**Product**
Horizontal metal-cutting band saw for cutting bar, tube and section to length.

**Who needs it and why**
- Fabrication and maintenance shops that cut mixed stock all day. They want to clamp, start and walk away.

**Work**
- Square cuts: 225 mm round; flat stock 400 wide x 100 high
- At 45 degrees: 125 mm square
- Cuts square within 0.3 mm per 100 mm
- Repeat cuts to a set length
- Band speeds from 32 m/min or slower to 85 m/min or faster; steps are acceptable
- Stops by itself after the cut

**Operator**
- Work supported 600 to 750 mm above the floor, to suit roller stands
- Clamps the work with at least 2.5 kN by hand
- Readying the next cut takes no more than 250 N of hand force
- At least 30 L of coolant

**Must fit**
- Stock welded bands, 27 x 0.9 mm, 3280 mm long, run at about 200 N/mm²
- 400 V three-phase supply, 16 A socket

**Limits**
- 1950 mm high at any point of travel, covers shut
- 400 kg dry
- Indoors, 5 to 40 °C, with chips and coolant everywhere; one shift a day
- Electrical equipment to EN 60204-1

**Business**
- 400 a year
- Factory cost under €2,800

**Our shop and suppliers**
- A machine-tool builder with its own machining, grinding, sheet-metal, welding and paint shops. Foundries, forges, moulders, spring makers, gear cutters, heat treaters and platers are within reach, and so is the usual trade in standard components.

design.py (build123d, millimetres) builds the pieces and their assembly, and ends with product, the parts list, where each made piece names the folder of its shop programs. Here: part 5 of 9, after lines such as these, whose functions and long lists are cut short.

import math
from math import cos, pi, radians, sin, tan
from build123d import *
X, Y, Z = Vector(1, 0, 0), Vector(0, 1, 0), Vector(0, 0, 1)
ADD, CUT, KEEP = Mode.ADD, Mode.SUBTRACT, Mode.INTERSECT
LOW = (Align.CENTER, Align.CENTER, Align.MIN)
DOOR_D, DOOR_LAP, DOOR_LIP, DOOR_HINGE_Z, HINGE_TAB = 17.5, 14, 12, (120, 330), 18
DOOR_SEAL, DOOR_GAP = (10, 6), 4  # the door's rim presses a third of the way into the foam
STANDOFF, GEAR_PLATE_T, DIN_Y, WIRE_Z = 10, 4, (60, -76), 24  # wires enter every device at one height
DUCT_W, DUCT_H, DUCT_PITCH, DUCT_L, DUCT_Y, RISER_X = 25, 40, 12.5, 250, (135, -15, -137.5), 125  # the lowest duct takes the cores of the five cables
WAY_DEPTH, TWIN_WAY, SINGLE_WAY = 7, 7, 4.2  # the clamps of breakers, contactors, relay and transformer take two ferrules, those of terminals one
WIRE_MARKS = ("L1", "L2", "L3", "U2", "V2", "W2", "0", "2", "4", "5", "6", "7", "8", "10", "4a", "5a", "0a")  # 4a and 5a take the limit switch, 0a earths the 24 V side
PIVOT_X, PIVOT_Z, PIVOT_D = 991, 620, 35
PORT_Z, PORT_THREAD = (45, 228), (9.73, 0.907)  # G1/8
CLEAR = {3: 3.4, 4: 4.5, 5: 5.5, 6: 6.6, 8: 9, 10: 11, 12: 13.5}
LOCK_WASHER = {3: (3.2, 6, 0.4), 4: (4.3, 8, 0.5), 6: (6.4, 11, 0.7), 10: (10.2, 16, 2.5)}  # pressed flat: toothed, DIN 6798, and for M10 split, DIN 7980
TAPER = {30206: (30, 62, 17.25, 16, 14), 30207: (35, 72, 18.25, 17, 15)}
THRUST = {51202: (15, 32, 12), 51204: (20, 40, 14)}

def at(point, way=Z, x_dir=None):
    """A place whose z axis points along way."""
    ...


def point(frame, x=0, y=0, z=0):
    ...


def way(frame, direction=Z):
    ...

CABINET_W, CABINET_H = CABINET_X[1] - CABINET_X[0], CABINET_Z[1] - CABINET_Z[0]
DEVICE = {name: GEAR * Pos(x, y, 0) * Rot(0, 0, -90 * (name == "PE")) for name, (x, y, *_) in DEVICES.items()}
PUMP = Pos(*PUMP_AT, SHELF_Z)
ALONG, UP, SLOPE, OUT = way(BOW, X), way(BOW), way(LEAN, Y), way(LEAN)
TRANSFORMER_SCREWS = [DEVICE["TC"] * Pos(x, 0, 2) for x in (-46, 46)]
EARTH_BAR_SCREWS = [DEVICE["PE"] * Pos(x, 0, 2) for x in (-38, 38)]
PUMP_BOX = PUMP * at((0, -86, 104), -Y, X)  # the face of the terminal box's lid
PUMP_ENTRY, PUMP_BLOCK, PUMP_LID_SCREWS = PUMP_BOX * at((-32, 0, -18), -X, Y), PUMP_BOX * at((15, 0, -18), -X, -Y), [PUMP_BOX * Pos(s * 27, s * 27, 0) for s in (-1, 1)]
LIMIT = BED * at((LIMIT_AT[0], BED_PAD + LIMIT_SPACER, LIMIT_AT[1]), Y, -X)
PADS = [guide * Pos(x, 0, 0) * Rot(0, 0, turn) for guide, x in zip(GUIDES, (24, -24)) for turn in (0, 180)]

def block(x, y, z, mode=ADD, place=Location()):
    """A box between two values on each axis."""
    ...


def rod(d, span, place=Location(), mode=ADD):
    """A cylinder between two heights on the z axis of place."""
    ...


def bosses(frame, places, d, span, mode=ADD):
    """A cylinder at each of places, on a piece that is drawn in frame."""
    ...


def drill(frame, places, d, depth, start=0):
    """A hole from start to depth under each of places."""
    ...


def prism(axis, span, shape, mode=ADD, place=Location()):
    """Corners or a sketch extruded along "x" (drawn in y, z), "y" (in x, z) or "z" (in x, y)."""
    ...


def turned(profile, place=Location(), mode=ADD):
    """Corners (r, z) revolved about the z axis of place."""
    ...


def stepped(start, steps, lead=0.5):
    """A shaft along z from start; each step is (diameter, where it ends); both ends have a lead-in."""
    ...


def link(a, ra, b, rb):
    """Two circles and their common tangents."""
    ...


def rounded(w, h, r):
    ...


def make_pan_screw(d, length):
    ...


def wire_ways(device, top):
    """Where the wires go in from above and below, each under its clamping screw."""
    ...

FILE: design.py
def make_transformer():
    with BuildPart() as transformer:
        block((-53, 53), (-33, 28), (0, 2))
        block((-39, 39), (-33, -10), (2, 68))  # core
        prism("z", (34, 62), rounded(52, 50, 8), place=Pos(0, -20))  # windings
        block((-30, 30), (-10, 10), (2, 32))
        for k in range(4):
            rod(TWIN_WAY, (10 - WAY_DEPTH, 10), at(((k - 1.5) * DUCT_PITCH, 0, WIRE_Z), Y), CUT)
        drill(DEVICE["TC"], TRANSFORMER_SCREWS, CLEAR[4], 2)
    return transformer.part


def make_earth_bar():
    with BuildPart() as bar:
        block((-44, 44), (-4, 4), (0, 2))
        block((-31, 31), (-4, 4), (0, WIRE_Z + 7))
        block((-29, 29), (-4, 4), (0, WIRE_Z - 4), CUT)
        wire_ways("PE", WIRE_Z + 7)
        drill(DEVICE["PE"], EARTH_BAR_SCREWS, CLEAR[4], 2)
    return bar.part


def make_duct(length, gates=()):
    """gates: place and width where fingers are broken out, for a duct that joins it or a loom that leaves it."""
    half = DUCT_W / 2
    with BuildPart() as duct:
        prism("x", (-length / 2, length / 2), [(s * y, z) for s in (1, -1) for y, z in [(half, 0), (half, DUCT_H), (half - 1.2, DUCT_H), (half - 1.2, 1.2)][::s]])
        with Locations((0, 0, 6)):
            with GridLocations(DUCT_PITCH, 0, round(length / DUCT_PITCH) - 1, 1):
                Box(6, DUCT_W, DUCT_H, align=LOW, mode=CUT)
        for x, wide in gates:
            block((x - wide / 2, x + wide / 2), (0, half), (6, DUCT_H), CUT)
        with GridLocations(length - 50, 0, 2, 1):
            Hole(CLEAR[4] / 2)
    return duct.part


def make_duct_lid(length):
    with BuildPart() as lid:
        block((-length / 2, length / 2), (-DUCT_W / 2, DUCT_W / 2), (DUCT_H, DUCT_H + 1.2))
        for s in (-1, 1):
            block((-length / 2, length / 2), (s * (DUCT_W / 2 - 2.4), s * (DUCT_W / 2 - 1.2)), (DUCT_H - 3, DUCT_H))
    return lid.part


def make_weld_stud():
    with BuildPart() as stud:
        stepped(0, [(7.5, 1), (6, 12)], 0.3)
    return stud.part


def make_ring_terminal():
    with BuildPart() as lug:
        prism("z", (0, 0.8), link((0, 0), 5.8, (10, 0), 2))
        rod(5, (9, 20), at((0, 0, 2.4), X))
        rod(3, (12, 20), at((0, 0, 2.4), X), CUT)
        rod(6.4, (0, 0.8), mode=CUT)
    return lug.part


def make_door_seal():
    """As it is sold, stuck to the back panel under the door's rim."""
    (w, h), (wide, high) = [side + 2 * DOOR_LAP - 2 for side in (CABINET_W, CABINET_H)], DOOR_SEAL
    with BuildPart() as seal:
        prism("z", (0, high), rounded(w + wide, h + wide, 5))
        prism("z", (0, high), rounded(w - wide, h - wide, 1), CUT)
    return seal.part


def make_hinge_half(pin):
    with BuildPart() as half:
        if pin:
            stepped(-30, [(14, 0), (8, 22)])
        else:
            stepped(0, [(13, 30)])
            block((0, HINGE_TAB), (-3, 3), (0, 30))
            rod(8.1, (0, 24), mode=CUT)
    return half.part


def make_supply_plug():
    with BuildPart() as plug:
        turned([(0, 0), (14, 0), (16, 25), (30, 45, 8), (32, 95), (28, 95), (28, 132), (24, 132), (24, 97), (0, 97)])
        with Locations((0, 0, 97)):
            with PolarLocations(13, 5):
                Cylinder(2.5, 32, align=LOW)
    return plug.part


def make_taper_cup(bore, outside, total, cone, cup):
    race = outside / 2 - 0.16 * (outside - bore)
    with BuildPart() as ring:
        turned([(race, 0), (outside / 2, 0, 1), (outside / 2, cup), (race + cup * tan(radians(14)), cup)])
    return ring.part


def make_taper_cone(bore, outside, total, cone, cup):
    """The inner ring with its rollers and cage as one."""
    race = lambda z: outside / 2 - 0.16 * (outside - bore) + z * tan(radians(14)) - 0.02
    rib = bore / 2 + 0.22 * (outside - bore)
    with BuildPart() as ring:
        turned([(bore / 2, total - cone), (rib - 4, total - cone), (rib - 4, 3), (race(3), 3), (race(cup), cup), (rib, cup), (rib, total), (bore / 2, total, 1)])
    return ring.part


def make_thrust_washer(bore, outside, height, play=0):
    ball = 0.55 * height
    with BuildPart() as washer:
        rod(outside, (0, 0.35 * height))
        rod(bore + play, (0, height), mode=CUT)
        with Locations((0, 0, height / 2)):
            Torus((bore + outside) / 4, ball / 2 + 0.02, mode=CUT)
    return washer.part


def make_thrust_balls(bore, outside, height):
    ball, middle = 0.55 * height, (bore + outside) / 2
    with BuildPart() as balls:
        rod(middle + 1.15 * ball, (0.4 * height, 0.6 * height))
        rod(middle - 1.15 * ball, (0, height), mode=CUT)
        with Locations((0, 0, height / 2)):
            with PolarLocations(middle / 2, 10):
                Sphere(ball / 2)
    return balls.part


# Catalogue units

HK_BORE = PIVOT_D  # shaft diameter, inside the needles
HK_OD = 42  # outside diameter, once pressed in
HK_L = 20  # width
HK_NEEDLE = 2.5  # needle diameter
HK_N = 35  # needles
HK_WALL = 1.0  # cup wall


def make_needle_bearing_cup():
    with BuildPart() as cup:
        Cylinder(HK_OD / 2, HK_L)
        fillet(cup.edges().filter_by(GeomType.CIRCLE), 0.8 * HK_WALL)  # drawn and rolled over
        Cylinder(HK_OD / 2 - HK_WALL, HK_L - 2 * HK_WALL, mode=Mode.SUBTRACT)
        Cylinder(HK_BORE / 2 + 0.2 * HK_NEEDLE, HK_L, mode=Mode.SUBTRACT)  # the lips keep the cage in
    return cup.part


def make_needle_bearing_needles():
    middle, room = (HK_BORE + HK_NEEDLE) / 2, HK_L - 2 * HK_WALL
    with BuildPart() as needles:
        Cylinder(middle + 0.25 * HK_NEEDLE, room - 0.2)  # the cage
        Cylinder(middle - 0.2 * HK_NEEDLE, room, mode=Mode.SUBTRACT)
        with PolarLocations(middle, HK_N):
            Cylinder(HK_NEEDLE / 2 - 0.01, room - 0.4 * HK_NEEDLE - 0.6)
    return needles.part


NIPPLE_D = 6  # thread, major diameter
NIPPLE_DEEP = 5.5  # length of the thread
NIPPLE_AF = 7  # hexagon, across flats
NIPPLE_BODY = 3  # height of the hexagon
NIPPLE_ANGLE = 0  # the head's lean from the thread's axis
NIPPLE_Z = 3  # height at which the head's axis leaves the thread's
NIPPLE_OUT = 0  # along the head's axis to its foot
NIPPLE_HEAD = 6.5  # diameter of the head's bead, which the coupler grips


def make_grease_nipple():
    lean = math.radians(NIPPLE_ANGLE)
    along = (math.sin(lean), 0, math.cos(lean))
    with BuildPart() as nipple:
        Cylinder(NIPPLE_D / 2, NIPPLE_DEEP, align=(Align.CENTER, Align.CENTER, Align.MAX))
        chamfer(nipple.edges().group_by(Axis.Z)[0], 0.6)
        with BuildSketch():
            RegularPolygon(NIPPLE_AF / 2, 6, major_radius=False, rotation=30)  # a flat faces +x
        extrude(amount=NIPPLE_BODY)
        with BuildSketch(Plane(origin=(0, 0, NIPPLE_Z), x_dir=(along[2], 0, -along[0]), z_dir=(0, -1, 0))):  # half the head
            f = NIPPLE_OUT
            Polygon((0, 0), (3, 0), (3, f), (2.45, f + 1.4), (2.45, f + 2.8), (NIPPLE_HEAD / 2, f + 3.8), (NIPPLE_HEAD / 2, f + 4.9), (1.6, f + 7.5), (0, f + 7.5), align=None)
        revolve(axis=Axis((0, 0, NIPPLE_Z), along))
        with Locations(Plane(origin=(0, 0, NIPPLE_Z), x_dir=(along[2], 0, -along[0]), z_dir=along).offset(NIPPLE_OUT + 7.5)):
            Cylinder(1, 1, mode=Mode.SUBTRACT)
            with Locations((0, 0, -0.9)):
                Sphere(0.9)  # the ball that closes it
        with Locations((0, 0, -NIPPLE_DEEP)):
            Cylinder(1.25, NIPPLE_DEEP + NIPPLE_Z, align=(Align.CENTER, Align.CENTER, Align.MIN), mode=Mode.SUBTRACT)
    return nipple.part


LEVER_L = 78  # lever length, from the axis to the tip
LEVER_D = 10  # thread diameter
LEVER_STUD = 40  # stud length below the seat
LEVER_HUB = 22  # hub diameter
LEVER_COLLAR = 16  # diameter of the insert's seat
LEVER_SEAT = 8  # height of the insert below the hub
LEVER_HH = 31  # height of the hub's top over the seat
LEVER_H = 47  # height of the lever's tip over the seat
LEVER_LIFT = 4  # lift that frees the teeth


def make_lever_insert():
    low = Align.CENTER, Align.CENTER, Align.MIN
    with BuildPart() as insert:
        Cylinder(LEVER_COLLAR / 2, LEVER_SEAT, align=low)
        chamfer(insert.edges().group_by(Axis.Z)[0], 0.5)
        Cylinder(0.31 * LEVER_HUB, LEVER_SEAT + 0.3 * LEVER_HH, align=low)  # toothed part, inside the hub
        with Locations((0, 0, LEVER_SEAT)):
            Cylinder(0.12 * LEVER_HUB, 0.95 * LEVER_HH - LEVER_SEAT, align=low)  # screw that holds the lever
        with Locations((0, 0, 0.88 * LEVER_HH)):
            Cylinder(0.23 * LEVER_HUB, 0.1 * LEVER_HH, align=low)
        with Locations((0, 0, 0.98 * LEVER_HH)):
            Box(0.5 * LEVER_HUB, 0.07 * LEVER_HUB, 0.1 * LEVER_HH, mode=Mode.SUBTRACT)  # screwdriver slot
        with Locations((0, 0, -LEVER_STUD)):
            Cone(0.4 * LEVER_D, LEVER_D / 2, 0.1 * LEVER_D, align=low)
        with Locations((0, 0, 0.1 * LEVER_D - LEVER_STUD)):
            Cylinder(LEVER_D / 2, LEVER_STUD - 0.1 * LEVER_D, align=low)
    return insert.part


def make_clamp_lever():
    low = Align.CENTER, Align.CENTER, Align.MIN
    with BuildPart() as lever:
        # the arm: ovals from the hub up to the tip
        for x, z, w, h in [(0, 0.7 * LEVER_HH, 0.62, 0.5), (0.3 * LEVER_L, 0.86 * LEVER_HH, 0.54, 0.42), (0.65 * LEVER_L, LEVER_H - 0.42 * LEVER_HUB, 0.64, 0.44), (LEVER_L, LEVER_H - 0.2 * LEVER_HUB, 0.68, 0.4)]:
            with BuildSketch(Plane((x, 0, z), x_dir=(0, 1, 0), z_dir=(1, 0, 0))):
                Ellipse(w * LEVER_HUB / 2, h * LEVER_HUB / 2)
        loft()
        fillet(lever.edges().group_by(Axis.X)[-1], 0.1 * LEVER_HUB)
        with Locations((0, 0, LEVER_SEAT)):
            Cone(LEVER_HUB / 2, 0.44 * LEVER_HUB, LEVER_HH - LEVER_SEAT, align=low)
        fillet(lever.edges().filter_by(GeomType.CIRCLE).group_by(Axis.Z)[-1], 0.08 * LEVER_HUB)
        with Locations((0, 0, LEVER_SEAT)):
            Cylinder(0.31 * LEVER_HUB + 0.1, 0.3 * LEVER_HH + 0.3, align=low, mode=Mode.SUBTRACT)
        Cylinder(0.12 * LEVER_HUB + 0.1, LEVER_HH, align=low, mode=Mode.SUBTRACT)
        with Locations((0, 0, 0.88 * LEVER_HH - LEVER_LIFT - 2.5)):  # room for the lift, the pressed spring and the screw's head
            Cylinder(0.23 * LEVER_HUB + 0.15, LEVER_HH, align=low, mode=Mode.SUBTRACT)
    return lever.part


STAR_D = 32  # diameter over the lobes
STAR_H = 21  # height
STAR_HUB = 12  # hub diameter
STAR_HUB_H = 10  # hub's face to the lobes' underside
STAR_THREAD = 6  # thread diameter
STAR_PITCH = 1  # thread pitch
STAR_INSERT = 7  # diameter of the steel moulded in
STAR_STUD = 20  # stud length below the hub
STAR_BORE = 12  # depth of the stud's anchor


def make_star_knob():
    with BuildPart() as knob:
        with BuildSketch(Plane.XY.offset(STAR_HUB_H)) as star:
            Circle(STAR_D / 2)
            with PolarLocations(STAR_D * 0.56, 7):
                Circle(STAR_D * 0.15, mode=Mode.SUBTRACT)
            fillet(star.vertices(), STAR_D * 0.06)
        extrude(amount=STAR_H - STAR_HUB_H)
        with Locations((0, 0, STAR_H - STAR_D * 0.9)):
            Sphere(STAR_D * 0.9, mode=Mode.INTERSECT)  # domed top
        fillet(knob.faces().sort_by(Axis.Z)[-1].edges(), STAR_D * 0.03)
        Cylinder(STAR_HUB / 2, STAR_HUB_H, align=(Align.CENTER, Align.CENTER, Align.MIN))
        Cylinder(STAR_INSERT / 2, STAR_BORE + 1, align=(Align.CENTER, Align.CENTER, Align.MIN), mode=Mode.SUBTRACT)
    return knob.part


def make_star_insert():
    with BuildPart() as insert:
        Cylinder(STAR_INSERT / 2, STAR_BORE + 1, align=(Align.CENTER, Align.CENTER, Align.MIN))
        Cylinder(STAR_THREAD / 2, STAR_STUD, align=(Align.CENTER, Align.CENTER, Align.MAX))
        chamfer(insert.edges().sort_by(Axis.Z)[0], STAR_PITCH * 0.6)
    return insert.part


GAUGE_C = 76  # bolts apart
GAUGE_L = 108  # length
GAUGE_W = 35  # width
GAUGE_T = 22  # depth off the wall
GAUGE_BOLT = 10  # bolt thread
GAUGE_BL = 21  # bolt length behind the seat


def make_level_gauge():
    with BuildPart() as gauge:
        Box(GAUGE_W, GAUGE_L, GAUGE_T - 5, align=(Align.CENTER, Align.CENTER, Align.MIN))
        fillet(gauge.edges().filter_by(Axis.Z), 8)
        with Locations((0, 0, GAUGE_T - 5)):
            Box(GAUGE_W * 0.5, GAUGE_C - 26, 4, mode=Mode.SUBTRACT)  # window
        with Locations((0, GAUGE_C / 2, 0), (0, -GAUGE_C / 2, 0)):
            Cylinder(GAUGE_BOLT / 2, GAUGE_BL, align=(Align.CENTER, Align.CENTER, Align.MAX))
        with BuildSketch(Plane.XY.offset(GAUGE_T - 5)):
            with Locations((0, GAUGE_C / 2), (0, -GAUGE_C / 2)):
                RegularPolygon(GAUGE_BOLT * 0.75, 6, major_radius=False)
        extrude(amount=5)
    return gauge.part


PUMP_CUT = 100  # hole in the lid
PUMP_PCD = 115  # bolt circle, four holes at 45 degrees
PUMP_HOLE = 7  # bolt hole
PUMP_FD = 130  # flange diameter
PUMP_DEEP = 120  # immersion depth
PUMP_FOOT = 96  # impeller housing diameter
PUMP_MOTOR = 100  # motor diameter
PUMP_UP = 150  # height over the lid
PUMP_PORT = 26.44  # outlet, female pipe thread
PUMP_REACH = 70.0  # axis to the outlet's face
PUMP_WAYS = 8  # pitch of its terminals


def make_pump():
    low, high = (Align.CENTER, Align.CENTER, Align.MIN), (Align.CENTER, Align.CENTER, Align.MAX)
    z = 10 + PUMP_PORT / 2 + 6
    with BuildPart() as pump:
        Cylinder(PUMP_FD / 2, 10, align=low)
        Cylinder(PUMP_CUT * 0.36, 2 * z, align=low)
        with Locations((0, 0, 2 * z)):
            Cylinder(PUMP_MOTOR / 2, PUMP_UP - 2 * z, align=low)
        fillet(pump.edges().group_by(Axis.Z)[-1], 8)
        box = PUMP.inverse() * PUMP_BOX
        block((-32, 32), (-32, 32), (-44, -2), place=box)  # terminal box
        block((-29, 29), (-29, 29), (-32, -2), CUT, box)
        bosses(PUMP, PUMP_LID_SCREWS, 8, (-32, -2))
        bosses(PUMP, [PUMP_ENTRY], 26, (-9, 0))
        drill(PUMP, PUMP_LID_SCREWS, 4, 14)
        drill(PUMP, [PUMP_ENTRY], 20, 9)  # M20 cable entry
        block((-17, 17), (-14, 8), (-14, 0), place=PUMP.inverse() * PUMP_BLOCK)  # terminals for U, V, W and earth
        for clamp_way in [PUMP_BLOCK * Pos((k - 1.5) * PUMP_WAYS, 0) for k in range(4)]:
            drill(PUMP, [clamp_way], SINGLE_WAY, WAY_DEPTH)
            drill(PUMP, [clamp_way * at((0, 8, -4), Y)], 4, 3)
        with Locations(Location((0, 0, z), (0, 90, 0))):
            Cylinder(PUMP_PORT / 2 + 5, PUMP_REACH, align=low)
        with Locations(Location((PUMP_REACH - 7.5, 0, z), (0, 90, 0))):
            Cylinder(PUMP_PORT / 2, 15, mode=Mode.SUBTRACT)
        Cylinder(PUMP_CUT * 0.25, PUMP_DEEP, align=high)  # stem
        with Locations((0, 0, -PUMP_DEEP)):
            Cylinder(PUMP_FOOT / 2, PUMP_CUT * 0.4, align=low)
            Cylinder(PUMP_FOOT * 0.2, 10, align=low, mode=Mode.SUBTRACT)  # intake
        with Locations((0, 0, 5)):
            with PolarLocations(PUMP_PCD / 2, 4, 45):
                Cylinder(PUMP_HOLE / 2, 10, mode=Mode.SUBTRACT)
    return pump.part


def make_pump_lid():
    screw = make_pan_screw(4, 12)
    with BuildPart() as lid:
        block((-32, 32), (-32, 32), (-2, 0))
        for place in PUMP_LID_SCREWS:
            add(PUMP_BOX.inverse() * place * screw)
    return lid.part


LOCK_D = 19  # barrel's thread
LOCK_FLAT = 16  # barrel across its two flats
LOCK_L = 20  # barrel length under the head
LOCK_HEAD = 23  # head diameter
LOCK_HEADH = 2.5  # head height
LOCK_PLUG = 13  # plug diameter
LOCK_AF = 22  # nut across flats
LOCK_NUT = 3  # nut thickness
LOCK_DOOR = 2  # door thickness that the nut is drawn for
LOCK_CAM = 35  # cam length from the plug's axis
LOCK_CAMW = 16  # cam width
LOCK_CAMT = 2  # cam thickness
LOCK_OFFSET = 0  # cam's tip stands back from its root by; turned over, it stands forward
LOCK_SCREW = 8  # cam screw's head, across flats
LOCK_KEYW = 7.5  # key blade width
LOCK_KEYL = 16  # key blade length in the plug


def make_lock_barrel():
    with BuildPart() as barrel:
        Cylinder(LOCK_D / 2, LOCK_L, align=(Align.CENTER, Align.CENTER, Align.MAX))
        Box(LOCK_D, LOCK_FLAT, 2 * LOCK_L, mode=Mode.INTERSECT)
        Cylinder(LOCK_HEAD / 2, LOCK_HEADH, align=(Align.CENTER, Align.CENTER, Align.MIN))
        chamfer(barrel.edges().group_by(Axis.Z)[-1], 0.4 * LOCK_HEADH)
        Cylinder(LOCK_PLUG / 2 + 0.05, 3 * LOCK_L, mode=Mode.SUBTRACT)
    return barrel.part


def make_lock_plug():
    root = -LOCK_L - 0.2  # the cam's near side
    with BuildPart() as plug:
        with Locations((0, 0, LOCK_HEADH)):
            Cylinder(LOCK_PLUG / 2, LOCK_HEADH + LOCK_L + 0.2, align=(Align.CENTER, Align.CENTER, Align.MAX))
            Box(2.3, LOCK_KEYW + 0.3, 2 * LOCK_KEYL + 1, mode=Mode.SUBTRACT)  # keyway
        with BuildSketch(Plane.XY.offset(root - LOCK_CAMT)):
            Circle(LOCK_CAMW / 2)
            Rectangle(LOCK_CAMW / 2 + 4, LOCK_CAMW, align=(Align.MIN, Align.CENTER))
        extrude(amount=LOCK_CAMT)
        with Locations((LOCK_CAMW / 2 + 2, 0, root)):  # the step of an offset cam
            Box(LOCK_CAMT, LOCK_CAMW, LOCK_OFFSET + LOCK_CAMT, align=(Align.MIN, Align.CENTER, Align.MAX))
        with Locations((LOCK_CAMW / 2 + 2, 0, root - LOCK_OFFSET)):
            Box(LOCK_CAM - LOCK_CAMW / 2 - 2, LOCK_CAMW, LOCK_CAMT, align=(Align.MIN, Align.CENTER, Align.MAX))
        fillet(plug.edges().filter_by(Axis.Z).group_by(Axis.X)[-1], 3)
        with BuildSketch(Plane.XY.offset(root - 5.5)):
            RegularPolygon(LOCK_SCREW / 2, 6, major_radius=False)
        extrude(amount=5.5 - LOCK_CAMT)  # the cam's screw
    return plug.part


def make_lock_nut():
    with BuildPart() as nut:
        with BuildSketch(Plane.XY.offset(-LOCK_DOOR - LOCK_NUT)):
            RegularPolygon(LOCK_AF / 2, 6, major_radius=False)
            Circle(LOCK_D / 2 + 0.05, mode=Mode.SUBTRACT)
        extrude(amount=LOCK_NUT)
    return nut.part


ISOLATOR_A = 48  # front plate, square
ISOLATOR_PLATE = 5  # front plate thickness
ISOLATOR_E = 36  # fixing holes apart, both ways
ISOLATOR_SCREW = 4  # fixing screw
ISOLATOR_CENTRE = 10  # panel hole for the shaft
ISOLATOR_PANEL = 2  # panel thickness that it is drawn for
ISOLATOR_B = 43  # switch body, square
ISOLATOR_BASE = 18  # depth of the indexing part behind the panel
ISOLATOR_STAGE = 9.6  # depth of one contact stage
ISOLATOR_STAGES = 2  # stages, two contacts each
ISOLATOR_GRIP = 34  # knob's grip length
ISOLATOR_KNOB_D = 29  # knob's disc
ISOLATOR_KNOB_H = 20  # knob height above the plate
ISOLATOR_ANGLES = [0, 60]  # knob angles of the positions, clockwise from the top


def padlock_eye(x, foot, root):
    """Those of plate and knob line up with the switch off."""
    prism("x", x, [(root, foot), (-23, foot), (-27, 12), (-27, 22, 4), (root, 22)])
    rod(6.5, x, at((0, -21, 16), X), CUT)


def make_isolator_plate():
    with BuildPart() as plate:
        with Locations((0, 0, ISOLATOR_PLATE / 2)):
            Box(ISOLATOR_A, ISOLATOR_A, ISOLATOR_PLATE)
        fillet(plate.edges().filter_by(Axis.Z), 3)
        fillet(plate.edges().group_by(Axis.Z)[-1], 1)
        with Locations((0, 0, ISOLATOR_PLATE)):
            Cylinder(ISOLATOR_KNOB_D / 2 + 0.5, 3, mode=Mode.SUBTRACT)  # the knob's seat
            for a in ISOLATOR_ANGLES:  # a mark for each position
                with Locations(Location((0, 0, 0), (0, 0, -a))):
                    with Locations((0, ISOLATOR_KNOB_D / 2 + 2.8, 0)):
                        Box(1, 3, 0.8, mode=Mode.SUBTRACT)
        Cylinder(ISOLATOR_CENTRE / 2 - 1, 4 * ISOLATOR_PLATE, mode=Mode.SUBTRACT)
        with GridLocations(ISOLATOR_E, ISOLATOR_E, 2, 2):
            Cylinder(ISOLATOR_SCREW / 2 + 0.1, 4 * ISOLATOR_PLATE, mode=Mode.SUBTRACT)
            with Locations((0, 0, ISOLATOR_PLATE)):
                Cylinder(ISOLATOR_SCREW + 0.1, 5, mode=Mode.SUBTRACT)
        padlock_eye((4.5, 8), ISOLATOR_PLATE - 1, -15)
    return plate.part

def make_isolator_body():
    with BuildPart() as body:
        with Locations((0, 0, -ISOLATOR_PANEL - ISOLATOR_BASE / 2)):
            Box(ISOLATOR_B, ISOLATOR_B, ISOLATOR_BASE)
        fillet(body.edges().filter_by(Axis.Z), 4)
        for k in range(ISOLATOR_STAGES):
            z = -ISOLATOR_PANEL - ISOLATOR_BASE - k * ISOLATOR_STAGE
            with BuildSketch(Plane.XY.offset(z)):
                RectangleRounded(ISOLATOR_B - 3, ISOLATOR_B - 3, 2)
            extrude(amount=-0.6)
            with BuildSketch(Plane.XY.offset(z - 0.6)):
                RectangleRounded(ISOLATOR_B, ISOLATOR_B - 3, 2)
            extrude(amount=0.6 - ISOLATOR_STAGE)
            with Locations(*[(x * ISOLATOR_B / 2, y * ISOLATOR_B / 4, z - ISOLATOR_STAGE / 2) for x in (-1, 1) for y in (-1, 1)]):
                Box(9, 0.2 * ISOLATOR_B, ISOLATOR_STAGE - 2.6, mode=Mode.SUBTRACT)  # room for the wires
        with BuildSketch(Plane.XY.offset(-ISOLATOR_PANEL - ISOLATOR_BASE - ISOLATOR_STAGES * ISOLATOR_STAGE)):
            RectangleRounded(ISOLATOR_B - 6, ISOLATOR_B - 6, 3)
        extrude(amount=-2)
        with Locations((0, 0, -ISOLATOR_PANEL)):
            Cylinder(ISOLATOR_CENTRE / 2 - 2, 2 * ISOLATOR_PLATE + 1, mode=Mode.SUBTRACT)  # the shaft's socket
            with GridLocations(ISOLATOR_E, ISOLATOR_E, 2, 2):
                Cylinder(ISOLATOR_SCREW / 2 + 0.03, 24, mode=Mode.SUBTRACT)  # threads for the fixing screws, 12 deep
    return body.part


def make_isolator_knob():
    with BuildPart() as knob:
        with Locations((0, 0, ISOLATOR_PLATE + 1)):
            Cylinder(ISOLATOR_KNOB_D / 2, 4.6)
        with BuildSketch(Plane.XY.offset(ISOLATOR_PLATE + 3)):
            SlotOverall(ISOLATOR_GRIP, 0.27 * ISOLATOR_KNOB_D, rotation=90)
        extrude(amount=ISOLATOR_KNOB_H - 3, taper=3)
        fillet(knob.edges().group_by(Axis.Z)[-1], 1)
        with Locations((0, 0.3 * ISOLATOR_GRIP, ISOLATOR_PLATE + ISOLATOR_KNOB_H)):
            Box(1.2, 0.3 * ISOLATOR_GRIP, 0.8, mode=Mode.SUBTRACT)  # pointer line
        with Locations((0, 0, -ISOLATOR_PANEL / 2)):
            Cylinder(ISOLATOR_CENTRE / 2 - 2.1, 2 * ISOLATOR_PLATE + ISOLATOR_PANEL)  # shaft into the switch
        padlock_eye((-2.5, 2.5), ISOLATOR_PLATE + 4, -13)
    return knob.part


LAMP_D = 22  # body's thread
LAMP_HEAD = 29  # collar diameter
LAMP_FRONT = 12  # height in front of the panel
LAMP_DEPTH = 42  # depth behind the panel's front face
LAMP_SEAL = [28]  # outside diameter of the rubber ring under the collar, 1 mm thick, on sealed sizes
LAMP_NUT = 29  # nut diameter
LAMP_NUTH = 5  # nut thickness
LAMP_PANEL = 2  # panel thickness that the nut is drawn for


def make_lamp_body():
    with BuildPart() as body:
        Cylinder(LAMP_HEAD / 2, 0.25 * LAMP_FRONT, align=(Align.CENTER, Align.CENTER, Align.MIN))
        Cylinder(LAMP_D / 2, LAMP_DEPTH, align=(Align.CENTER, Align.CENTER, Align.MAX))
        for ring in LAMP_SEAL:  # the rubber ring, drawn with the body
            with BuildSketch():
                Circle(LAMP_HEAD / 2 + 1)
                Circle(ring / 2, mode=Mode.SUBTRACT)
            extrude(amount=1, mode=Mode.SUBTRACT)
        with Locations((-LAMP_D / 2 - 1, 0, -LAMP_DEPTH), (LAMP_D / 2 + 1, 0, -LAMP_DEPTH)):  # a bay for each terminal, with a wall between
            Box(LAMP_D, 0.62 * LAMP_D, 9, align=(Align.CENTER, Align.CENTER, Align.MIN), mode=Mode.SUBTRACT)
    return body.part


def make_lamp_lens():
    with BuildPart() as lens:
        with Locations((0, 0, 0.25 * LAMP_FRONT)):
            Cylinder(LAMP_HEAD / 2 - 1, 0.75 * LAMP_FRONT, align=(Align.CENTER, Align.CENTER, Align.MIN))
        fillet(lens.edges().group_by(Axis.Z)[-1], 0.3 * LAMP_FRONT)
    return lens.part


def make_lamp_nut():
    with BuildPart() as nut:
        with Locations((0, 0, -LAMP_PANEL)):
            Cylinder(LAMP_NUT / 2, LAMP_NUTH, align=(Align.CENTER, Align.CENTER, Align.MAX))
            Cylinder(LAMP_D / 2 + 0.05, LAMP_NUTH, align=(Align.CENTER, Align.CENTER, Align.MAX), mode=Mode.SUBTRACT)
        with Locations((0, 0, -LAMP_PANEL - LAMP_NUTH / 2)):
            with PolarLocations(LAMP_NUT / 2 + 0.5, 12):  # finger grips
                Cylinder(1.5, LAMP_NUTH, mode=Mode.SUBTRACT)
    return nut.part


BUTTON_BEZEL = 29.5  # bezel diameter
BUTTON_BEZEL_H = 11  # bezel height
BUTTON_THREAD = 22  # barrel thread, major diameter
BUTTON_BUTTON = 22.5  # button diameter
BUTTON_RAISE = 0  # button's top above the bezel
BUTTON_TRAVEL = 4  # button travel
BUTTON_PANEL = 2  # panel thickness for which the nut is drawn
BUTTON_BLOCKS = [-10, 10]  # x of each contact block's middle
BUTTON_BLOCK_L = 40  # contact block length, along y
BUTTON_DEPTH = 52  # depth behind the panel's front


def make_button_barrel():
    with BuildPart() as barrel:
        with Locations((0, 0, BUTTON_BEZEL_H / 2)):
            Cylinder(BUTTON_BEZEL / 2, BUTTON_BEZEL_H)
        chamfer(barrel.edges().sort_by(Axis.Z)[-1], 2.2)
        with Locations((0, 0, -9)):
            Cylinder(BUTTON_THREAD / 2, 18)
        with Locations((0, 0, 1)):
            Cylinder(BUTTON_BUTTON / 2 + 0.15, 20, align=(Align.CENTER, Align.CENTER, Align.MIN), mode=Mode.SUBTRACT)
        with Locations((0, BUTTON_THREAD / 2, -0.8)):
            Box(3, 2.4, 1.6)  # key for the notch in the panel
    return barrel.part


def make_button_button():
    with BuildPart() as button:
        with Locations((0, 0, 1.2 + BUTTON_TRAVEL)):
            Cylinder(BUTTON_BUTTON / 2, BUTTON_BEZEL_H + BUTTON_RAISE - 1.2 - BUTTON_TRAVEL, align=(Align.CENTER, Align.CENTER, Align.MIN))
        fillet(button.edges().sort_by(Axis.Z)[-1], 0.8)
    return button.part


def make_button_nut():
    with BuildPart() as nut:
        with BuildSketch(Plane.XY.offset(-BUTTON_PANEL)):
            Circle(14)
            with PolarLocations(14, 12):
                Circle(1, mode=Mode.SUBTRACT)  # grips for the ring spanner
            Circle(BUTTON_THREAD / 2 + 0.05, mode=Mode.SUBTRACT)
        extrude(amount=-5)
    return nut.part


def make_button_blocks():
    with BuildPart() as blocks:
        with BuildSketch(Plane.XY.offset(-14)):
            RectangleRounded(30, BUTTON_BLOCK_L, 2)  # collar that clips on the barrel
        extrude(amount=-10)
        with Locations((0, 0, -14)):
            Cylinder(BUTTON_THREAD / 2 + 0.05, 8, mode=Mode.SUBTRACT)
        with Locations(*[(x, 0, -12 - BUTTON_DEPTH / 2) for x in BUTTON_BLOCKS]):
            Box(9.6, BUTTON_BLOCK_L - 2, BUTTON_DEPTH - 24)
        with Locations(*[(x, s * (BUTTON_BLOCK_L / 2 - 6), -BUTTON_DEPTH) for x in BUTTON_BLOCKS for s in (-1, 1)]):
            Cylinder(3.3, 8, mode=Mode.SUBTRACT)  # terminal screws
        with Locations(*[(x, s * (BUTTON_BLOCK_L / 2 - 6), -BUTTON_DEPTH + 3) for x in BUTTON_BLOCKS for s in (-1, 1)]):
            Cylinder(2.8, 2.4)
            Box(6, 0.8, 1.2, align=(Align.CENTER, Align.CENTER, Align.MAX), mode=Mode.SUBTRACT)
        with Locations(*[(x, s * (BUTTON_BLOCK_L / 2 - 1), 8 - BUTTON_DEPTH) for x in BUTTON_BLOCKS for s in (-1, 1)]):
            Box(TWIN_WAY, 12, 4.5, mode=Mode.SUBTRACT)  # wire entries, for two ferrules
    return blocks.part


ESTOP_D = 22  # threaded body in the hole
ESTOP_COLLAR = 29.5  # collar diameter
ESTOP_COLLAR_H = 11  # collar height
ESTOP_HEAD = 40  # mushroom head diameter
ESTOP_HEAD_H = 19  # head height
ESTOP_RISE = 39  # head's top above the panel
ESTOP_TRAVEL = 5  # travel to the latch
ESTOP_PANEL = 2  # panel thickness that it is drawn for
ESTOP_MAX_PANEL = 5  # thickest panel
ESTOP_NUT = 29  # fixing ring diameter
ESTOP_NUT_H = 6  # fixing ring height
ESTOP_DEEP = 47  # depth behind the panel's front
ESTOP_BLOCK_W = 10  # width of one contact block
ESTOP_BLOCK_L = 38  # length of the contact blocks
ESTOP_BLOCKS = 1  # contact blocks side by side
ESTOP_SCREW = 5.5  # head of a terminal screw, turned from behind


def make_estop_body():
    with BuildPart() as body:
        Cylinder(ESTOP_COLLAR / 2, ESTOP_COLLAR_H, align=(Align.CENTER, Align.CENTER, Align.MIN))
        fillet(body.edges().group_by(Axis.Z)[-1], 1.2)
        Cylinder(ESTOP_D / 2, ESTOP_MAX_PANEL + ESTOP_NUT_H + 2, rotation=(180, 0, 0), align=(Align.CENTER, Align.CENTER, Align.MIN))
        with Locations((0, 0, ESTOP_COLLAR_H)):
            Cylinder(0.41 * ESTOP_D + 0.15, 2 * ESTOP_TRAVEL + 2, mode=Mode.SUBTRACT)  # the head's stem slides here
    return body.part


def make_estop_head():
    with BuildPart() as head:
        with Locations((0, 0, ESTOP_RISE - ESTOP_HEAD_H / 2)):
            Cylinder(ESTOP_HEAD / 2, ESTOP_HEAD_H)
        fillet(head.edges().group_by(Axis.Z)[-1], 0.5 * ESTOP_HEAD_H)
        fillet(head.edges().group_by(Axis.Z)[0], 1.5)
        with Locations((0, 0, ESTOP_COLLAR_H - 0.8)):
            Cylinder(0.41 * ESTOP_D, ESTOP_RISE - ESTOP_COLLAR_H - 2, align=(Align.CENTER, Align.CENTER, Align.MIN))
        with BuildSketch(Plane.XY.offset(ESTOP_RISE)):  # arrows that show the way to turn
            for a in (0, 120, 240):
                SlotArc(CenterArc((0, 0), 0.19 * ESTOP_HEAD, a, 60), 0.035 * ESTOP_HEAD)
                with Locations(Location((0.19 * ESTOP_HEAD * math.cos(math.radians(a)), 0.19 * ESTOP_HEAD * math.sin(math.radians(a)), 0), (0, 0, a + 30))):
                    RegularPolygon(0.07 * ESTOP_HEAD, 3)
        extrude(amount=-0.7, mode=Mode.SUBTRACT)
    return head.part


def make_estop_nut():
    with BuildPart() as nut:
        with Locations((0, 0, -ESTOP_PANEL - ESTOP_NUT_H / 2)):
            Cylinder(ESTOP_NUT / 2, ESTOP_NUT_H)
            with PolarLocations(ESTOP_NUT / 2, 12):
                Cylinder(0.05 * ESTOP_NUT, ESTOP_NUT_H, mode=Mode.SUBTRACT)
            Cylinder(ESTOP_D / 2, ESTOP_NUT_H, mode=Mode.SUBTRACT)
    return nut.part


def make_estop_contacts():
    top = -ESTOP_MAX_PANEL - ESTOP_NUT_H - 2
    with BuildPart() as contacts:
        with Locations((0, 0, top - 3)):
            Box(ESTOP_COLLAR, ESTOP_COLLAR, 6)  # coupling on the body's end
        fillet(contacts.edges().filter_by(Axis.Z), 2)
        with Locations((0, 0, (top - 6 - ESTOP_DEEP) / 2)):
            with GridLocations(ESTOP_BLOCK_W, 0, ESTOP_BLOCKS, 1):
                Box(ESTOP_BLOCK_W - 0.3, ESTOP_BLOCK_L, ESTOP_DEEP + top - 6)
        with GridLocations(ESTOP_BLOCK_W, ESTOP_BLOCK_L, ESTOP_BLOCKS, 2):
            with Locations((0, 0, 8 - ESTOP_DEEP)):
                Box(4.5, 12, 4.5, mode=Mode.SUBTRACT)  # the wire goes in at the block's end
        with GridLocations(ESTOP_BLOCK_W, ESTOP_BLOCK_L - 10, ESTOP_BLOCKS, 2):
            with Locations((0, 0, -ESTOP_DEEP)):
                Cylinder(ESTOP_SCREW / 2 + 0.5, 6, mode=Mode.SUBTRACT)
            with Locations((0, 0, 2.2 - ESTOP_DEEP)):
                Cylinder(ESTOP_SCREW / 2, 2.4)  # terminal screw, sunk
            with Locations((0, 0, 1 - ESTOP_DEEP)):
                Box(ESTOP_SCREW, 1, 1.6, mode=Mode.SUBTRACT)
    return contacts.part


SELECTOR_REACH = 14  # handle's length from the axis to its pointer end
SELECTOR_BEZEL = 30  # bezel diameter
SELECTOR_RIM = 9  # bezel height above the panel
SELECTOR_FACE = 23  # diameter of the turning part in the bezel
SELECTOR_TALL = 25  # highest point above the panel
SELECTOR_DRAWN = 45
SELECTOR_PANEL = 2  # panel thickness that the nut is drawn for
SELECTOR_BLOCKS = 1  # contact blocks: one in the middle, or two left and right of it
SELECTOR_DEPTH = 45  # depth behind the panel's front, without wires


def make_selector_head():
    with BuildPart() as head:
        with Locations((0, 0, SELECTOR_RIM / 2)):
            Cylinder(SELECTOR_BEZEL / 2, SELECTOR_RIM)
        chamfer(head.edges().group_by(Axis.Z)[-1], 1.5)
        with Locations((0, 0, -8)):
            Cylinder(11, 16)  # M22 barrel through the panel
        with Locations((0, 11.5, -0.4 * SELECTOR_PANEL)):
            Box(3, 2.4, 0.8 * SELECTOR_PANEL)  # lug that sits in the hole's notch
        with Locations((0, 0, SELECTOR_RIM / 2 + 1)):
            Cylinder(SELECTOR_FACE / 2 + 0.15, SELECTOR_RIM - 2, mode=Mode.SUBTRACT)  # pocket for the turning part
        with Locations((0, 0, -9)):
            Cylinder(8, 14, mode=Mode.SUBTRACT)
    return head.part


def make_selector_nut():
    with BuildPart() as nut:
        with Locations((0, 0, -SELECTOR_PANEL - 2.5)):
            Cylinder(14.3, 5)
            Cylinder(11, 5, mode=Mode.SUBTRACT)
            with PolarLocations(14.6, 12):
                Cylinder(1.2, 5, mode=Mode.SUBTRACT)  # grips for the ring spanner
    return nut.part


def make_selector_handle():
    with BuildPart() as handle:
        with Locations((0, 0, SELECTOR_RIM / 2 + 1.25)):
            Cylinder(SELECTOR_FACE / 2, SELECTOR_RIM - 1.5)
        with BuildSketch(Plane.XY.offset(SELECTOR_RIM + 0.3)):
            with Locations((0, (SELECTOR_REACH - 13) / 2)):
                RectangleRounded(8, SELECTOR_REACH + 13, 3.5)
        extrude(amount=SELECTOR_TALL - SELECTOR_RIM - 0.3, taper=3)
        fillet(handle.edges().group_by(Axis.Z)[-1], 0.8)
        with Locations((0, SELECTOR_REACH / 2 + 1, SELECTOR_TALL)):
            Box(1.6, SELECTOR_REACH - 5, 1, mode=Mode.SUBTRACT)  # white pointer line
    return handle.part.rotate(Axis.Z, SELECTOR_DRAWN)


def make_selector_contacts():
    deep = SELECTOR_DEPTH - 20
    with BuildPart() as block:
        with Locations((0, 0, -16)):
            Box(30, 34, 8)  # carrier, clamped on the barrel
        with Locations((0, 0, -14)):
            Cylinder(11.05, 4, mode=Mode.SUBTRACT)
        with Locations((0, 0, -20 - deep / 2)):
            with GridLocations(20, 1, SELECTOR_BLOCKS, 1):  # three places, 10 apart; of two blocks the middle stays free
                Box(9.8, 40, deep)
        with Locations((0, 0, -SELECTOR_DEPTH)):
            with GridLocations(20, 30, SELECTOR_BLOCKS, 2):
                Cylinder(3.3, 8, mode=Mode.SUBTRACT)
        with Locations((0, 0, -SELECTOR_DEPTH + 3)):
            with GridLocations(20, 30, SELECTOR_BLOCKS, 2):
                Cylinder(2.9, 2)  # terminal screws
                with Locations((0, 0, -1)):
                    Box(5, 0.8, 1.2, mode=Mode.SUBTRACT)
        with Locations((0, 0, -SELECTOR_DEPTH + 8)):
            with GridLocations(20, 40, SELECTOR_BLOCKS, 2):
                Box(5, 8, 4, mode=Mode.SUBTRACT)  # wire entries
    return block.part


LIMIT_W = 31  # width
LIMIT_DEEP = 30  # depth
LIMIT_BELOW = 55  # body below the holes
LIMIT_ABOVE = 12  # body and head above the holes
LIMIT_HX = 20  # holes apart
LIMIT_HOLE = 4.3  # screw hole
LIMIT_AXIS = 12.5  # plunger's axis from the back
LIMIT_FREE = 21  # plunger's end from the holes, free
LIMIT_TRAVEL = 6  # whole travel
LIMIT_PIN = 8  # plunger diameter
LIMIT_GLAND = 20  # cable entry thread, x 1.5
LIMIT_ENTRY = LIMIT * at((0, -LIMIT_BELOW, LIMIT_DEEP / 2), -Y)  # a gland seals it and grips the cable
LIMIT_BLOCK = LIMIT_ENTRY * Pos(0, 0, -29.5)  # the terminals of its NC contact lie under the lid


def make_limit_body():
    with BuildPart() as body:
        with Locations((0, -LIMIT_BELOW, 0)):
            Box(LIMIT_W, LIMIT_BELOW + LIMIT_ABOVE, LIMIT_DEEP, align=(Align.CENTER, Align.MIN, Align.MIN))
        fillet(body.edges().filter_by(Axis.Z), 2)
        with GridLocations(LIMIT_HX, 1, 2, 1):
            Cylinder(LIMIT_HOLE / 2, 3 * LIMIT_DEEP, mode=Mode.SUBTRACT)
        with Locations(Location((0, -LIMIT_BELOW, LIMIT_DEEP / 2), (90, 0, 0))):
            Cylinder(LIMIT_GLAND / 2, 18, mode=Mode.SUBTRACT)
        with Locations(Location((0, LIMIT_ABOVE, LIMIT_AXIS), (90, 0, 0))):
            Cylinder(LIMIT_PIN / 2 + 0.1, 2 * (LIMIT_TRAVEL + 9), mode=Mode.SUBTRACT)
        with Locations((0, -LIMIT_BELOW / 2 - 3, LIMIT_DEEP)):
            Box(LIMIT_W - 3, LIMIT_BELOW - 12, 1, mode=Mode.SUBTRACT)  # lid
    return body.part


def make_limit_plunger():
    with BuildPart() as plunger:
        with Locations(Location((0, LIMIT_FREE, LIMIT_AXIS), (90, 0, 0))):
            Cylinder(LIMIT_PIN / 2, LIMIT_FREE - LIMIT_ABOVE + 8, align=(Align.CENTER, Align.CENTER, Align.MIN))
    return plunger.part


MICRO_L = 27.8  # body length
MICRO_H = 15.9  # body height
MICRO_T = 10.3  # body thickness
MICRO_HOLE = 3.1  # mounting holes
MICRO_HX = 22.2  # holes' distance along the body
MICRO_HY = 10.3  # holes' distance across the body
MICRO_PLUNGER = 6.3  # plunger's place along the body, from its middle
MICRO_FREE = 10.75  # plunger's top above the body's middle, free
MICRO_POT = 8  # length of the potting that seals the terminals
MICRO_HINGE = -11.5  # lever's hinge along the body, from its middle
MICRO_TILT = 6.9  # lever's slope when free
MICRO_LEVER = 50  # lever's length from its hinge to its tip


def make_micro_body():
    mid = MICRO_T / 2
    with BuildPart() as body:
        with Locations((0, 0, mid)):
            Box(MICRO_L, MICRO_H, MICRO_T)
        fillet(body.edges().filter_by(Axis.Z), 1)
        with Locations(*[(MICRO_HINGE, MICRO_H / 2 + 0.2, z) for z in (1.2, MICRO_T - 1.2)]):
            Box(3, 2, 2.4)  # ears that hold the lever's pin
        with Locations((MICRO_HINGE, MICRO_H / 2 + 0.25, mid)):
            Cylinder(0.8, MICRO_T - 2, mode=Mode.SUBTRACT)
        with Locations(*[(s * MICRO_HX / 2, -s * MICRO_HY / 2, mid) for s in (-1, 1)]):
            Cylinder(MICRO_HOLE / 2, MICRO_T, mode=Mode.SUBTRACT)
        with Locations((0, 0, MICRO_T)):
            Box(14, 8, 0.5, mode=Mode.SUBTRACT)  # the sunk field for the ratings
        with Locations(Location((MICRO_PLUNGER, MICRO_H / 2, mid), (90, 0, 0))):
            Cylinder(2, 12, mode=Mode.SUBTRACT)
        prism("z", (1, MICRO_T - 1), [(MICRO_L / 2, -6), (MICRO_L / 2 + MICRO_POT, -6, 2), (MICRO_L / 2 + MICRO_POT, 6, 2), (MICRO_L / 2, 6)])
    return body.part


def make_micro_lever():
    hinge, mid = MICRO_H / 2 + 0.25, MICRO_T / 2
    with BuildPart() as lever:
        with Locations((MICRO_HINGE, hinge, mid)):
            Cylinder(0.7, MICRO_T - 2.2)  # the pin that it swings on
        with Locations(Location((MICRO_HINGE, hinge, mid), (0, 0, MICRO_TILT))):
            with Locations((MICRO_LEVER / 2, 0.65, 0)):
                Box(MICRO_LEVER, 0.5, 4.4)
        with Locations(Location((MICRO_PLUNGER, MICRO_FREE + 0.1, mid), (90, 0, 0))):
            Cylinder(1.5, 4, align=(Align.CENTER, Align.CENTER, Align.MIN))  # the plunger, which goes down with the lever
    return lever.part


# Words of the product

GREY, DARK, RED, BLACK, BLACKENED, ZINC = "#77787a paint", "#2e3033 paint", "#c8202f paint", "black paint", "blackened steel", "zinc steel"
PLASTIC, PALE, RUBBER, HOSE = "black plastic", "light grey plastic", "black rubber", "#dcdcd8 plastic"
STEEL, THIN, IRON, C45, HARD = "mild steel S235", "steel DC01", "cast iron", "steel C45", "bearing steel 100Cr6"
BRONZE, BRASS, ALUMINIUM, LIGHT_SHEET, GALVANISED = "bronze CuSn12", "brass C360", "aluminium 6061-T6", "aluminium 5052-H32", "galvanised steel DX51D"


def thread(outside, d, pitch, start, end):
    return {"male": outside, "d": d, "pitch": pitch, "from": list(start), "to": list(end)}


def male(d, pitch, start, end, x=0, y=0):
    return thread(True, d, pitch, (x, y, start), (x, y, end))


def female(d, pitch, start, end, x=0, y=0):
    return thread(False, d, pitch, (x, y, start), (x, y, end))


def on(frame, place, outside, d, pitch, start, end):
    """A thread along the z axis of place, on a piece that is drawn in frame."""
    return thread(outside, d, pitch, *[point(frame.inverse() * place, z=z) for z in (start, end)])


def made(folder, material, finish, *threads, **more):
    return {"folder": folder, "material": material, "finish": finish, **({"threads": list(threads)} if threads else {}), **more}


def bought(name, finish=BLACKENED, material=None, grams=None, *threads, **more):
    entry = {"bought": name, "finish": finish, "material": material, "grams": grams, "threads": list(threads), **more}
    return {key: value for key, value in entry.items() if value}


def circlip(d, grams):
    return f"external circlip {d}, DIN 471", BLACKENED, "spring steel", grams


def toothed_washer(d, finish, grams):
    return f"toothed lock washer {LOCK_WASHER[d][0]}, DIN 6798 A", finish, "spring steel", grams


def thrust_bearing(number):
    return "axial ball bearing {} ({} x {} x {}), ISO 104".format(number, *THRUST[number])


def taper_bearing(number):
    return "tapered roller bearing {} ({} x {} x {}), ISO 355".format(number, *TAPER[number])


def copies(name, last, first=1):
    return [f"{name}-{k}" for k in range(first, last + 1)]


def put(names, direction=None, travel=None, **more):
    return {"put": names, **({"from": direction, "travel": travel} if travel else {}), **more}


def fit(name, places, travel):
    """The copies of name come in along their own axes: one step for each direction."""
    steps = {}
    for copy, place in zip(copies(name, len(places)), places):
        steps.setdefault(tuple(round(c, 3) for c in way(place)), put([], way(place), travel))["put"].append(copy)
    return list(steps.values())


def faced_pads(*numbers):
    """Each guide pad gets its carbide face before it comes up to its seat."""
    return [step for n in numbers for step in ({"group": f"pad {n}", "steps": [put([f"Guide pad-{n}"]), put([f"Carbide face-{n}"], -way(PADS[n - 1], Y), 10)]}, put([f"@pad {n}"], -UP, 50))]


def joint(kind, name, parent, place, span=None, direction=Z, **more):
    """The body of the same name moves about or along an axis of place."""
    return {"name": name, "type": kind, "on": parent, "moves": name, "at": place.position, "axis": way(place, direction), **({"range": list(span)} if span else {}), **more}


def stop(name, value, first, second):
    return {"joint": name, "at": value, "between": [first, second]}


def seats(band, *spots):
    return {"general": "ISO 2768-mK", "features": [{"at": list(spot), "size": band, "ra": 0.8} for spot in spots]}


def via(body, place, spot=(0, 0, 0), direction=Z):
    """A point of a cable, and its heading there."""
    return [body, point(place, *spot), way(place, Vector(*direction).normalized())]


def cable(d, finish, *points):
    return {"d": d, "finish": finish, "through": list(points)}


SAW_MOTOR = "three-phase motor IEC 90L B3, terminal box at the side, 1.5 kW, 1420 rpm, 400 V 4 A"
COOLANT_PUMP = "coolant immersion pump 25 L/min, 120 deep, 90 W, 400 V, with a thermal cut-out in its star point"
CAM_LOCK = "cam lock 19 x 20, cam 35, 2 keys, keyed alike"
CAM_SWITCH = "rotary cam switch 16 A, 2 positions 0-1, 3-pole, plate 48 x 48, padlockable at 0"
CLAMP_LEVER = "adjustable clamping lever M10 x 40, lever 78 mm, zinc"
STAR_KNOB = "star knob 32, M6x20 stud, DIN 6336"
NEEDLE_BEARING = "drawn cup needle bearing HK3520, 35 x 42 x 20"
LIMIT_SWITCH = "limit switch 31 wide, plunger, 1 NC 1 NO, 240 V 3 A"
MICROSWITCH = "sealed lever microswitch V3, IP67, potted leads, long lever 50 mm, 5 A 250 V"
SIGNAL_LAMP = "signal lamp 22 mm, LED, 24 V AC/DC, white, screw terminals"
PUSH_BUTTON = "industrial push button 22 mm, momentary, flush, 1 NO + 1 NC"
MUSHROOM = "emergency stop button 22 mm, 40 mm head, twist release, 1 NC"
SELECTOR = "panel selector switch 22 mm, 2 positions, maintained, 1 NO"
MINI_VALVE = "mini ball valve G1/8, angled, with hose tail 8"
MANIFOLD = "coolant tee with ball valve, two hose tails 8, M8 stud"
COOLANT_PIPE = "jointed coolant pipe 1/4 with round nozzle"
GLAND = ("conduit gland M20x1.5 for corrugated conduit 14 x 18", PLASTIC, "pa6", 12, male(20, 1.5, 0, -9))
CORD_GRIP = ("cable gland M20x1.5 with strain relief, for 6 to 12", PLASTIC, "pa6", 12, male(20, 1.5, 0, -9))
DUCT = "slotted wiring duct 25 x 40 with lid, cut to {:g}"
SEALING_RING = ("sealing ring 16 x 20 x 1.5, DIN 7603 A", "copper", "copper", 1.5)
SPLIT_WASHER = ("split lock washer 10, DIN 7980", BLACKENED, "spring steel", 2)
TERMINAL = "screw terminal 2.5 mm2 for a 35 mm rail, 24 A"
ELBOW = ("adjustable hydraulic hose elbow G1/8", ZINC, "steel", 45, male(*PORT_THREAD, 0, -8))
PORT_RING = ("sealing ring 10 x 13.5 x 1, DIN 7603 A", "copper", "copper", 0.6)

SWITCHGEAR = {
    "QF1": "Main breaker-1", "QF2": "Transformer breaker-1", "QF3": "Control breaker-1", "KM1": "Contactor-1", "KM2": "Contactor-2", "FR": "Overload relay-1",
    "TC": "Transformer-1", "PE": "Earth bar-1", **{f"X{mark}": f"Terminal-{k + 1}" for k, mark in enumerate(WIRE_MARKS)},
}
CLAMP_MARKS = {  # from the left, on top and below
    "QF": ("1 3 5", "2 4 6"), "KM": ("1 3 5 13 A1", "2 4 6 14 A2"), "FR": ("1 3 5 95 96", "2 4 6"), "TC": ("P1 P2 24 0", ""), "X": ("top", "foot"),
}
POWER, PRIMARY, CONTROL, EARTH = "1.5 mm2 black flex", "0.75 mm2 black flex", "0.75 mm2 red flex", "1.5 mm2 green-yellow flex"
SUPPLY_AMPS, SAW_AMPS, PUMP_AMPS, PRIMARY_AMPS, CONTROL_AMPS, COIL_AMPS, LAMP_AMPS = 4.4, 4, 0.3, 0.1, 0.45, 0.2, 0.05
PLATE_WIRES = [  # net, clamps, wire, amps, lane and length
    ("L11", "QF1:2", "KM1:1", POWER, SUPPLY_AMPS, (2, 3), 598),
    ("L21", "QF1:4", "KM1:3", POWER, SUPPLY_AMPS, (1, 3), 552),
    ("L31", "QF1:6", "KM1:5", POWER, SUPPLY_AMPS, (0, 3), 508),
    ("L11", "KM1:1", "KM2:1", POWER, PUMP_AMPS + PRIMARY_AMPS, (-2, 8), 120),
    ("L21", "KM1:3", "KM2:3", POWER, PUMP_AMPS + PRIMARY_AMPS, (-2, 6), 114),
    ("L31", "KM1:5", "KM2:5", POWER, PUMP_AMPS + PRIMARY_AMPS, (-2, 7), 105),
    ("L11", "KM2:1", "QF2:1", POWER, PRIMARY_AMPS, (-1, 4), 156),
    ("L31", "KM2:5", "QF2:3", POWER, PRIMARY_AMPS, (-1, 0), 171),
    ("U", "KM1:2", "FR:1", POWER, SAW_AMPS, (-1, 5), 84),
    ("V", "KM1:4", "FR:3", POWER, SAW_AMPS, (-1, 0), 97),
    ("W", "KM1:6", "FR:5", POWER, SAW_AMPS, (-1, 5), 83),
    ("U2", "KM2:2", "XU2:top", POWER, PUMP_AMPS, (-2, 6), 231),
    ("V2", "KM2:4", "XV2:top", POWER, PUMP_AMPS, (0, 2), 234),
    ("W2", "KM2:6", "XW2:top", POWER, PUMP_AMPS, (-1, 6), 232),
    ("L4", "QF2:2", "TC:P1", PRIMARY, PRIMARY_AMPS, (0, 4), 167),
    ("L5", "QF2:4", "TC:P2", PRIMARY, PRIMARY_AMPS, (-1, 4), 168),
    ("1", "TC:24", "QF3:1", CONTROL, CONTROL_AMPS, (2, 5), 400),
    ("2", "QF3:2", "X2:top", CONTROL, CONTROL_AMPS, (-2, 5), 129),
    ("4", "X4:top", "X4a:top", CONTROL, CONTROL_AMPS, (-1, 4), 92),
    ("5", "X5:top", "X5a:top", CONTROL, CONTROL_AMPS, (-1, 5), 91),
    ("6", "X6:top", "KM1:13", CONTROL, CONTROL_AMPS, (2, 1), 550),
    ("7", "KM1:14", "X7:top", CONTROL, CONTROL_AMPS, (1, 7), 159),
    ("8", "X8:top", "FR:95", CONTROL, COIL_AMPS, (0, 6), 128),
    ("9", "FR:96", "KM1:A1", CONTROL, COIL_AMPS, (0, 5), 403),
    ("10", "X10:top", "KM2:A1", CONTROL, COIL_AMPS, (1, 2), 444),
    ("0", "TC:0", "KM2:A2", CONTROL, CONTROL_AMPS, (0, 6), 77),
    ("0", "KM2:A2", "KM1:A2", CONTROL, COIL_AMPS + LAMP_AMPS, (-2, 0), 126),
    ("0", "KM1:A2", "X0:top", CONTROL, LAMP_AMPS, (-1, 7), 196),
    ("0", "TC:0", "X0a:top", CONTROL, 0, (2, 2), 190),
]
LOOM_WIRES = [  # net, clamp, pole of the main switch, lane, and length to the gate
    ("L1", "XL1:top", "line.1", (-1, 1), 462),
    ("L2", "XL2:top", "line.3", (1, 1), 476),
    ("L3", "XL3:top", "line.5", (-1, 8), 447),
    ("1L1", "QF1:1", "load.2", (2, 6), 259),
    ("1L2", "QF1:3", "load.4", (1, 4), 238),
    ("1L3", "QF1:5", "load.6", (2, 8), 239),
]
# The cores of each cable: net, colour, amps, clamp in the cabinet, lane in the field duct, and length from the jacket
SUPPLY_CORES = [
    ("L1", "brown", SUPPLY_AMPS, "XL1:foot", (-2, 8), 83),
    ("L2", "black", SUPPLY_AMPS, "XL2:foot", (1, 8), 102),
    ("L3", "grey", SUPPLY_AMPS, "XL3:foot", (2, 2), 109),
    ("PE", "green-yellow", 0, "PE:1", None, 142),
]
MOTOR_CORES = [
    ("U1", "brown", SAW_AMPS, "FR:2", (2, 0), 180),
    ("V1", "black", SAW_AMPS, "FR:4", (0, 3), 182),
    ("W1", "grey", SAW_AMPS, "FR:6", (2, 7), 207),
    ("PE", "green-yellow", 0, "PE:2", None, 87),
]
PUMP_CORES = [
    ("U2", "brown", PUMP_AMPS, "XU2:foot", (1, 6), 91),
    ("V2", "black", PUMP_AMPS, "XV2:foot", (-2, 3), 92),
    ("W2", "grey", PUMP_AMPS, "XW2:foot", (-2, 7), 94),
    ("PE", "green-yellow", 0, "PE:3", None, 80),
]
LIMIT_CORES = [
    ("4", "red", CONTROL_AMPS, "X4a:foot", (0, 0), 157),
    ("5", "black", CONTROL_AMPS, "X5a:foot", (-1, 3), 148),
]
CONTROL_CORES = [  # numbered 1 to 8
    ("0", "black", LAMP_AMPS, "X0:foot", (-2, 4), 106),
    ("2", "black", CONTROL_AMPS, "X2:foot", (-2, 0), 118),
    ("4", "black", CONTROL_AMPS, "X4:foot", (-2, 6), 122),
    ("5", "black", CONTROL_AMPS, "X5:foot", (1, 4), 126),
    ("6", "black", CONTROL_AMPS, "X6:foot", (0, 1), 130),
    ("7", "black", CONTROL_AMPS, "X7:foot", (2, 8), 151),
    ("8", "black", COIL_AMPS, "X8:foot", (2, 1), 149),
    ("10", "black", COIL_AMPS, "X10:foot", (1, 7), 156),
    ("PE", "green-yellow", 0, "PE:4", None, 99),
]
OIL_HOSE, COOLANT_HOSE = "black hydraulic hose DN5", "clear PVC hose, bore 8"
JACKETS = {"supply": (-178, -144, 33), "pump": (-166, -130, 25), "limit": (-168, -130, 12), "control": (-168, -140, 20), "motor": (-168, -148, 10)}  # where each ends, before the field duct


def end(copy, by, place, spot=(0, 0, 0), direction=Z, **more):
    """Where a wire ends, and the way that it leaves."""
    return {"on": copy, "by": by, "at": point(place, *spot), "out": way(place, direction), **more}


def hold(place, spot=(0, 0, 0), direction=Z, **by):
    """A clip, gland or tie, or with neither a breakout."""
    return {**by, "at": point(place, *spot), "along": way(place, Vector(*direction).normalized())}


def led(place, *spots):
    """The points by which the fitter leads a run."""
    return [point(place, *spot) for spot in spots]
